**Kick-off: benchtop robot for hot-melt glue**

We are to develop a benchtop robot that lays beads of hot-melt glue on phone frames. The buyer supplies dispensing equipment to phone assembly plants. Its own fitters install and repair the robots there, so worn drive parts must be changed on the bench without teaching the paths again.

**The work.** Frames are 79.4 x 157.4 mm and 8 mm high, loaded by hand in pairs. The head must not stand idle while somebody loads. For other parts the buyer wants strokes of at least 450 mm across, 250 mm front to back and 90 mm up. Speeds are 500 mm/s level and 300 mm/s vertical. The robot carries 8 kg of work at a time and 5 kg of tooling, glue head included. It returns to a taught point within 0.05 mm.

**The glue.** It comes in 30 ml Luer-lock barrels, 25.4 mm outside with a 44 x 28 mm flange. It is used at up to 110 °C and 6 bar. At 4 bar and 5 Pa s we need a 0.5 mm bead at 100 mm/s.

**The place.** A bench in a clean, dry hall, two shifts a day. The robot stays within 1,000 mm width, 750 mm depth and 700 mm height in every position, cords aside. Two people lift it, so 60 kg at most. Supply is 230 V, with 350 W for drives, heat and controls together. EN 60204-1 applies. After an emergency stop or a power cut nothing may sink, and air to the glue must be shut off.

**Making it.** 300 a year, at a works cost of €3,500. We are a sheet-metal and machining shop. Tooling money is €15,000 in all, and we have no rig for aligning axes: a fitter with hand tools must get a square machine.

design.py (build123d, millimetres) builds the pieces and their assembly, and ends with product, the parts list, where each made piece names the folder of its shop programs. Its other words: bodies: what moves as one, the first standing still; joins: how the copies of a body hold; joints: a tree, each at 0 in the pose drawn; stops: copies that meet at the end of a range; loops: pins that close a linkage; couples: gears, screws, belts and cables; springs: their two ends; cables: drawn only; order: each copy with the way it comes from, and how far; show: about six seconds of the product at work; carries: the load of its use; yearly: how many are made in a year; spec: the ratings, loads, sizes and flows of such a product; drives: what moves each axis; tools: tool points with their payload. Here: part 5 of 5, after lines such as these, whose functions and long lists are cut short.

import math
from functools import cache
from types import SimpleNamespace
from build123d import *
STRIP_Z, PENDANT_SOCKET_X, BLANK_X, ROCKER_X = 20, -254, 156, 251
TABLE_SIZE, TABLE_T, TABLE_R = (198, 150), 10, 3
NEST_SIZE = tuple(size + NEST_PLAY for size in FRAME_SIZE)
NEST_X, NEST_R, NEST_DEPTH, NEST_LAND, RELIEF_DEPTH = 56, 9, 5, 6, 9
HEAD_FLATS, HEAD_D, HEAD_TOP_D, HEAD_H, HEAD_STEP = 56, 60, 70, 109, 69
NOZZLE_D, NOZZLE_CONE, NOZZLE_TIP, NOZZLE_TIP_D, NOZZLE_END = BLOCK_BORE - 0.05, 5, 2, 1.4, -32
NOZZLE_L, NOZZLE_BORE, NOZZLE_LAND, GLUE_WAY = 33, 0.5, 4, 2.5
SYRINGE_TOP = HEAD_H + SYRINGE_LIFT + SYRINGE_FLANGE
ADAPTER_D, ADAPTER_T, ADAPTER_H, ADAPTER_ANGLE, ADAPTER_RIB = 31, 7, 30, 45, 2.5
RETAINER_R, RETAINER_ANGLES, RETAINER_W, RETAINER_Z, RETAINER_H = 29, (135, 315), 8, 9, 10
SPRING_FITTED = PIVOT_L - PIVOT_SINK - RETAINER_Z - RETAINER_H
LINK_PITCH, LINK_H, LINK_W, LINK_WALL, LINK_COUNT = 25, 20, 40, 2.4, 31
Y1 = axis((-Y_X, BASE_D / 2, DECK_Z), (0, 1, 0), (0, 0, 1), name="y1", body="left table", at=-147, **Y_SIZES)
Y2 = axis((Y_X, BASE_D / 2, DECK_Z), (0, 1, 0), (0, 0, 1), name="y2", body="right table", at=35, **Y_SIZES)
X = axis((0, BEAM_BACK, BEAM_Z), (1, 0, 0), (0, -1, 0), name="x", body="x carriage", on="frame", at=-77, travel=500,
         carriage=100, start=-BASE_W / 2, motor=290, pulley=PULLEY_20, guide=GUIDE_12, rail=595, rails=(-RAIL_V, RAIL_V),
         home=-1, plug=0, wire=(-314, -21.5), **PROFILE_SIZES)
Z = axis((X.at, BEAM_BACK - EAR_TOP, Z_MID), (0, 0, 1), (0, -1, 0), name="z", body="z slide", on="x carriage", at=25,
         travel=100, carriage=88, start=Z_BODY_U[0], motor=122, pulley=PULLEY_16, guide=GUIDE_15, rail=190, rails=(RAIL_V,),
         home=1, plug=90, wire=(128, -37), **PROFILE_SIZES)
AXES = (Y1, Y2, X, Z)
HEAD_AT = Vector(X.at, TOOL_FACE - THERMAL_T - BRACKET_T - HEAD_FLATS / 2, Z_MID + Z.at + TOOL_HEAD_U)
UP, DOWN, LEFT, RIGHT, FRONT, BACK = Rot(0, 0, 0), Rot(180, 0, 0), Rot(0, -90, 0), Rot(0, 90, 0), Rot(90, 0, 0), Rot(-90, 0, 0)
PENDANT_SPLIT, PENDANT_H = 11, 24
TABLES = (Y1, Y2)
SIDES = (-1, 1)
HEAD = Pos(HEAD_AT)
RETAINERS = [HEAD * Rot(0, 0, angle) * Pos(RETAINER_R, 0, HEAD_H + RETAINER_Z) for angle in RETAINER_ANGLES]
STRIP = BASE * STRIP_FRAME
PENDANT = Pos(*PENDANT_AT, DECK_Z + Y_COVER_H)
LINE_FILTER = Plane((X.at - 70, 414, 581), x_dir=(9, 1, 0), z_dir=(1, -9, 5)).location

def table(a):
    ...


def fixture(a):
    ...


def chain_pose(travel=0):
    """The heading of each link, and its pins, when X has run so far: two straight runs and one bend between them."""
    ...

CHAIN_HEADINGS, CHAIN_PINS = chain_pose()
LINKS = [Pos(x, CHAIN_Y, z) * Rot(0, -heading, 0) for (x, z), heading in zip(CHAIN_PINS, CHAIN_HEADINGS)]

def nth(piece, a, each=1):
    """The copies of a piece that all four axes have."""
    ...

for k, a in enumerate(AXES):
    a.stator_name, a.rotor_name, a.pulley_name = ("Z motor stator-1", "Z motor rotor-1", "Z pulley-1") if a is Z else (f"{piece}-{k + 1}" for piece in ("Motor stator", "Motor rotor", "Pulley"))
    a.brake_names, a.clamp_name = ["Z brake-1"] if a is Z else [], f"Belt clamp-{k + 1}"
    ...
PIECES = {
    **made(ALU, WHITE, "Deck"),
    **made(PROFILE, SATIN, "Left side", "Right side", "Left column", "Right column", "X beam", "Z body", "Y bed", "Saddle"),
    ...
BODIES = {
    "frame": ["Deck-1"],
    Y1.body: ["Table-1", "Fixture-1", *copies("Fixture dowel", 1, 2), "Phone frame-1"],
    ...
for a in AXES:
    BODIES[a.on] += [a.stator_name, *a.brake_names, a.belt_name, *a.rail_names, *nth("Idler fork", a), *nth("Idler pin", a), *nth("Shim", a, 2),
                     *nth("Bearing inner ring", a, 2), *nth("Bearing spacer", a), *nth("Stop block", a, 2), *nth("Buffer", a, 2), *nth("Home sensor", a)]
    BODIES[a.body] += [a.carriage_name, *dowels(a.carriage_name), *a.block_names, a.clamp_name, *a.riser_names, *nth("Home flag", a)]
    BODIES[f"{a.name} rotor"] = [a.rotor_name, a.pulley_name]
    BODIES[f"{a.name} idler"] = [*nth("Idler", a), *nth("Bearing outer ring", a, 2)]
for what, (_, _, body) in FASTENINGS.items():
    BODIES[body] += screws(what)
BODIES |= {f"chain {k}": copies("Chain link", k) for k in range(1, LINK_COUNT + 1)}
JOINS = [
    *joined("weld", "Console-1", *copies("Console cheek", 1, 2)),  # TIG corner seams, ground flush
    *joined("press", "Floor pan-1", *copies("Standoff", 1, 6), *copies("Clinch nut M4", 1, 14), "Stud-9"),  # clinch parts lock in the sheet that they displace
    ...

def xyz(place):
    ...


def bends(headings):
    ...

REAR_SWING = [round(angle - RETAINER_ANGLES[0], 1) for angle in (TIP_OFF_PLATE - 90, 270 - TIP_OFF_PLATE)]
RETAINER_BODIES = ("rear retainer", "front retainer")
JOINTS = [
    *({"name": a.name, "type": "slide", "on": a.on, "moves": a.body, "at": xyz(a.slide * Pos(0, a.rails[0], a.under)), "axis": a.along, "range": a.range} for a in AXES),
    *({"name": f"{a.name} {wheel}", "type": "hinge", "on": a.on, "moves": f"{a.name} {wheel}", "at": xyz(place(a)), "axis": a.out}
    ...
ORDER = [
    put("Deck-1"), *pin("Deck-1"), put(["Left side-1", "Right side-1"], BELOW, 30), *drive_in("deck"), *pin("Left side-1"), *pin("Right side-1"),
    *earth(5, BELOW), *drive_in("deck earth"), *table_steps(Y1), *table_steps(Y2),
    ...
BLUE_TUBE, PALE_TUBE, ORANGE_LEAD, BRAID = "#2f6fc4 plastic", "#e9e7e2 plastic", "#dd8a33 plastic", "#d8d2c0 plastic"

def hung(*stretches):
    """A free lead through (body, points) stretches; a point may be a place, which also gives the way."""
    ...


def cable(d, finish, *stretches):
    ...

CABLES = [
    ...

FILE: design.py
    cable(4, PALE_TUBE, hung((X.body, [LINE_FILTER * Pos(0, 0, 56), (X.at - 65, 336, 609), (X.at - 70, 306, 582)]),
                             (Z.body, [(X.at - 112, 272, 504), (X.at - 114, 236, 480), (X.at - 75, 222, 488), (X.at - 25, 222, 490), HEAD * Pos(0, 0, SYRINGE_TOP + ADAPTER_H) * DOWN]))),
    # pendant
    cable(5, ORANGE_LEAD, hung(("pendant", [PENDANT * Pos(0, -48, PENDANT_SPLIT) * FRONT]),
                               ("frame", [(125, -97, 135), (119, -100, 50), (95, -120, 4), (0, -160, 2.5), (-190, -185, 2.5), (-250, -145, 20), STRIP * Pos(PENDANT_SOCKET_X, 0, 48) * DOWN]))),
]


def traverse(start, end, seconds, **others):
    count, drawn = math.ceil(abs(end - start) / 12.5), bends(CHAIN_HEADINGS)
    steps = []
    for k in range(1, count + 1):
        x = start + (end - start) * k / count
        chain = {f"chain {i + 1}": round(bend - drawn[i], 3) for i, bend in enumerate(bends(chain_pose(x)[0]))}
        steps.append({"move": {"x": x, **{name: p + (q - p) * k / count for name, (p, q) in others.items()}, **chain}, "seconds": seconds / count, "steady": True})
    return steps

BEAD_X = [fixture(Y1).position.X + NEST_X - X.at + k * (NEST_SIZE[0] / 2 - 4) for k in SIDES]
BEAD_Y = [HEAD_AT.Y - fixture(Y1).position.Y + k * (NEST_SIZE[1] / 2 - 4) for k in SIDES]
BEAD_Z, NEXT_X = -64, fixture(Y2).position.X - NEST_X - X.at
SHOW = [
    *traverse(0, BEAD_X[0], 0.4, y1=(0, BEAD_Y[0]), y2=(0, 100)), {"move": {"z": BEAD_Z}, "seconds": 0.5},
    {"move": {"y1": BEAD_Y[1]}, "seconds": 0.8}, *traverse(*BEAD_X, 0.5), {"move": {"y1": BEAD_Y[0]}, "seconds": 0.8}, *traverse(*BEAD_X[::-1], 0.5),
    {"move": {"z": 10}, "seconds": 0.4}, *traverse(BEAD_X[0], NEXT_X - 36, 0.8, y1=(BEAD_Y[0], 0), y2=(100, 6)), {"move": {"z": BEAD_Z}, "seconds": 0.5},
    *traverse(NEXT_X - 36, NEXT_X + 36, 0.5), {"move": {"z": 0}, "seconds": 0.4},
]

MOTOR_RUN, MOTOR_HOLD = 800, 1200  # N mm at speed and at rest
product = {
    "name": "Benchtop hot-melt dispensing robot with twin tables",
    "yearly": 300,
    "pieces": PIECES,
    "bodies": BODIES,
    "joins": JOINS,
    "joints": JOINTS,
    "loops": [{"between": [f"chain {LINK_COUNT}", X.body], "at": xyz(LINKS[-1] * Pos(LINK_PITCH, 0, 0)), "axis": [0, 1, 0]}],
    "stops": [{"joint": a.name, "at": at, "between": [a.carriage_name, buffer]} for a in AXES for at, buffer in zip(a.range, nth("Buffer", a, 2))]
    + [{"joint": "rear retainer", "at": at, "between": ["Retainer-1", "Tool plate-1"]} for at in REAR_SWING],
    "couples": [c for a in AXES for c in (  # the clamp is no wheel: it rides on the belt's straight run
        {"follows": f"{a.name} rotor", "drive": a.name, "ratio": a.turn, "between": [a.pulley_name, a.clamp_name], "belt": a.belt_name},
        {"follows": f"{a.name} idler", "drive": f"{a.name} rotor", "between": [*nth("Idler", a), a.pulley_name], "belt": a.belt_name})],
    "drives": [{"joint": a.name, "by": [a.stator_name, a.rotor_name], "rated": int(MOTOR_RUN * math.radians(a.turn)),
                "peak": int(MOTOR_HOLD * math.radians(a.turn)), "speed": 300 if a is Z else 500, "brake": a is Z} for a in AXES],
    "tools": [{"on": "Nozzle-1", "at": xyz(HEAD * Pos(0, 0, NOZZLE_END)), "payload_kg": 4},  # 5 kg of tool with the head
              *({"on": nth("Table", a)[0], "at": xyz(table(a) * Pos(0, 0, TABLE_T)), "payload_kg": 8} for a in TABLES)],
    "springs": [{"copy": f"Retainer spring-{k}", "from": [Z.body, xyz(place * Pos(0, 0, RETAINER_H + SPRING_FITTED))], "to": [body, xyz(place * Pos(0, 0, RETAINER_H))]}
                for k, (body, place) in enumerate(zip(RETAINER_BODIES, RETAINERS), 1)],
    "cables": CABLES,
    "order": ORDER,
    "show": SHOW,
    "carries": [{"on": nth("Fixture", a), "newtons": 80} for a in TABLES],
    "spec": {"grams": 50000, "volts": 230, "watts": 350, "hot": {"Barrel heater-1": 110, "Nozzle heater-1": 110},  # the highest setting, for PUR
             "flows": [{"of": "hot-melt glue", "bar": 6, "in": xyz(HEAD * Pos(0, 0, HEAD_H / 2)), "out": xyz(HEAD * Pos(0, 0, NOZZLE_END + 1)), "bore": NOZZLE_BORE}]},
}
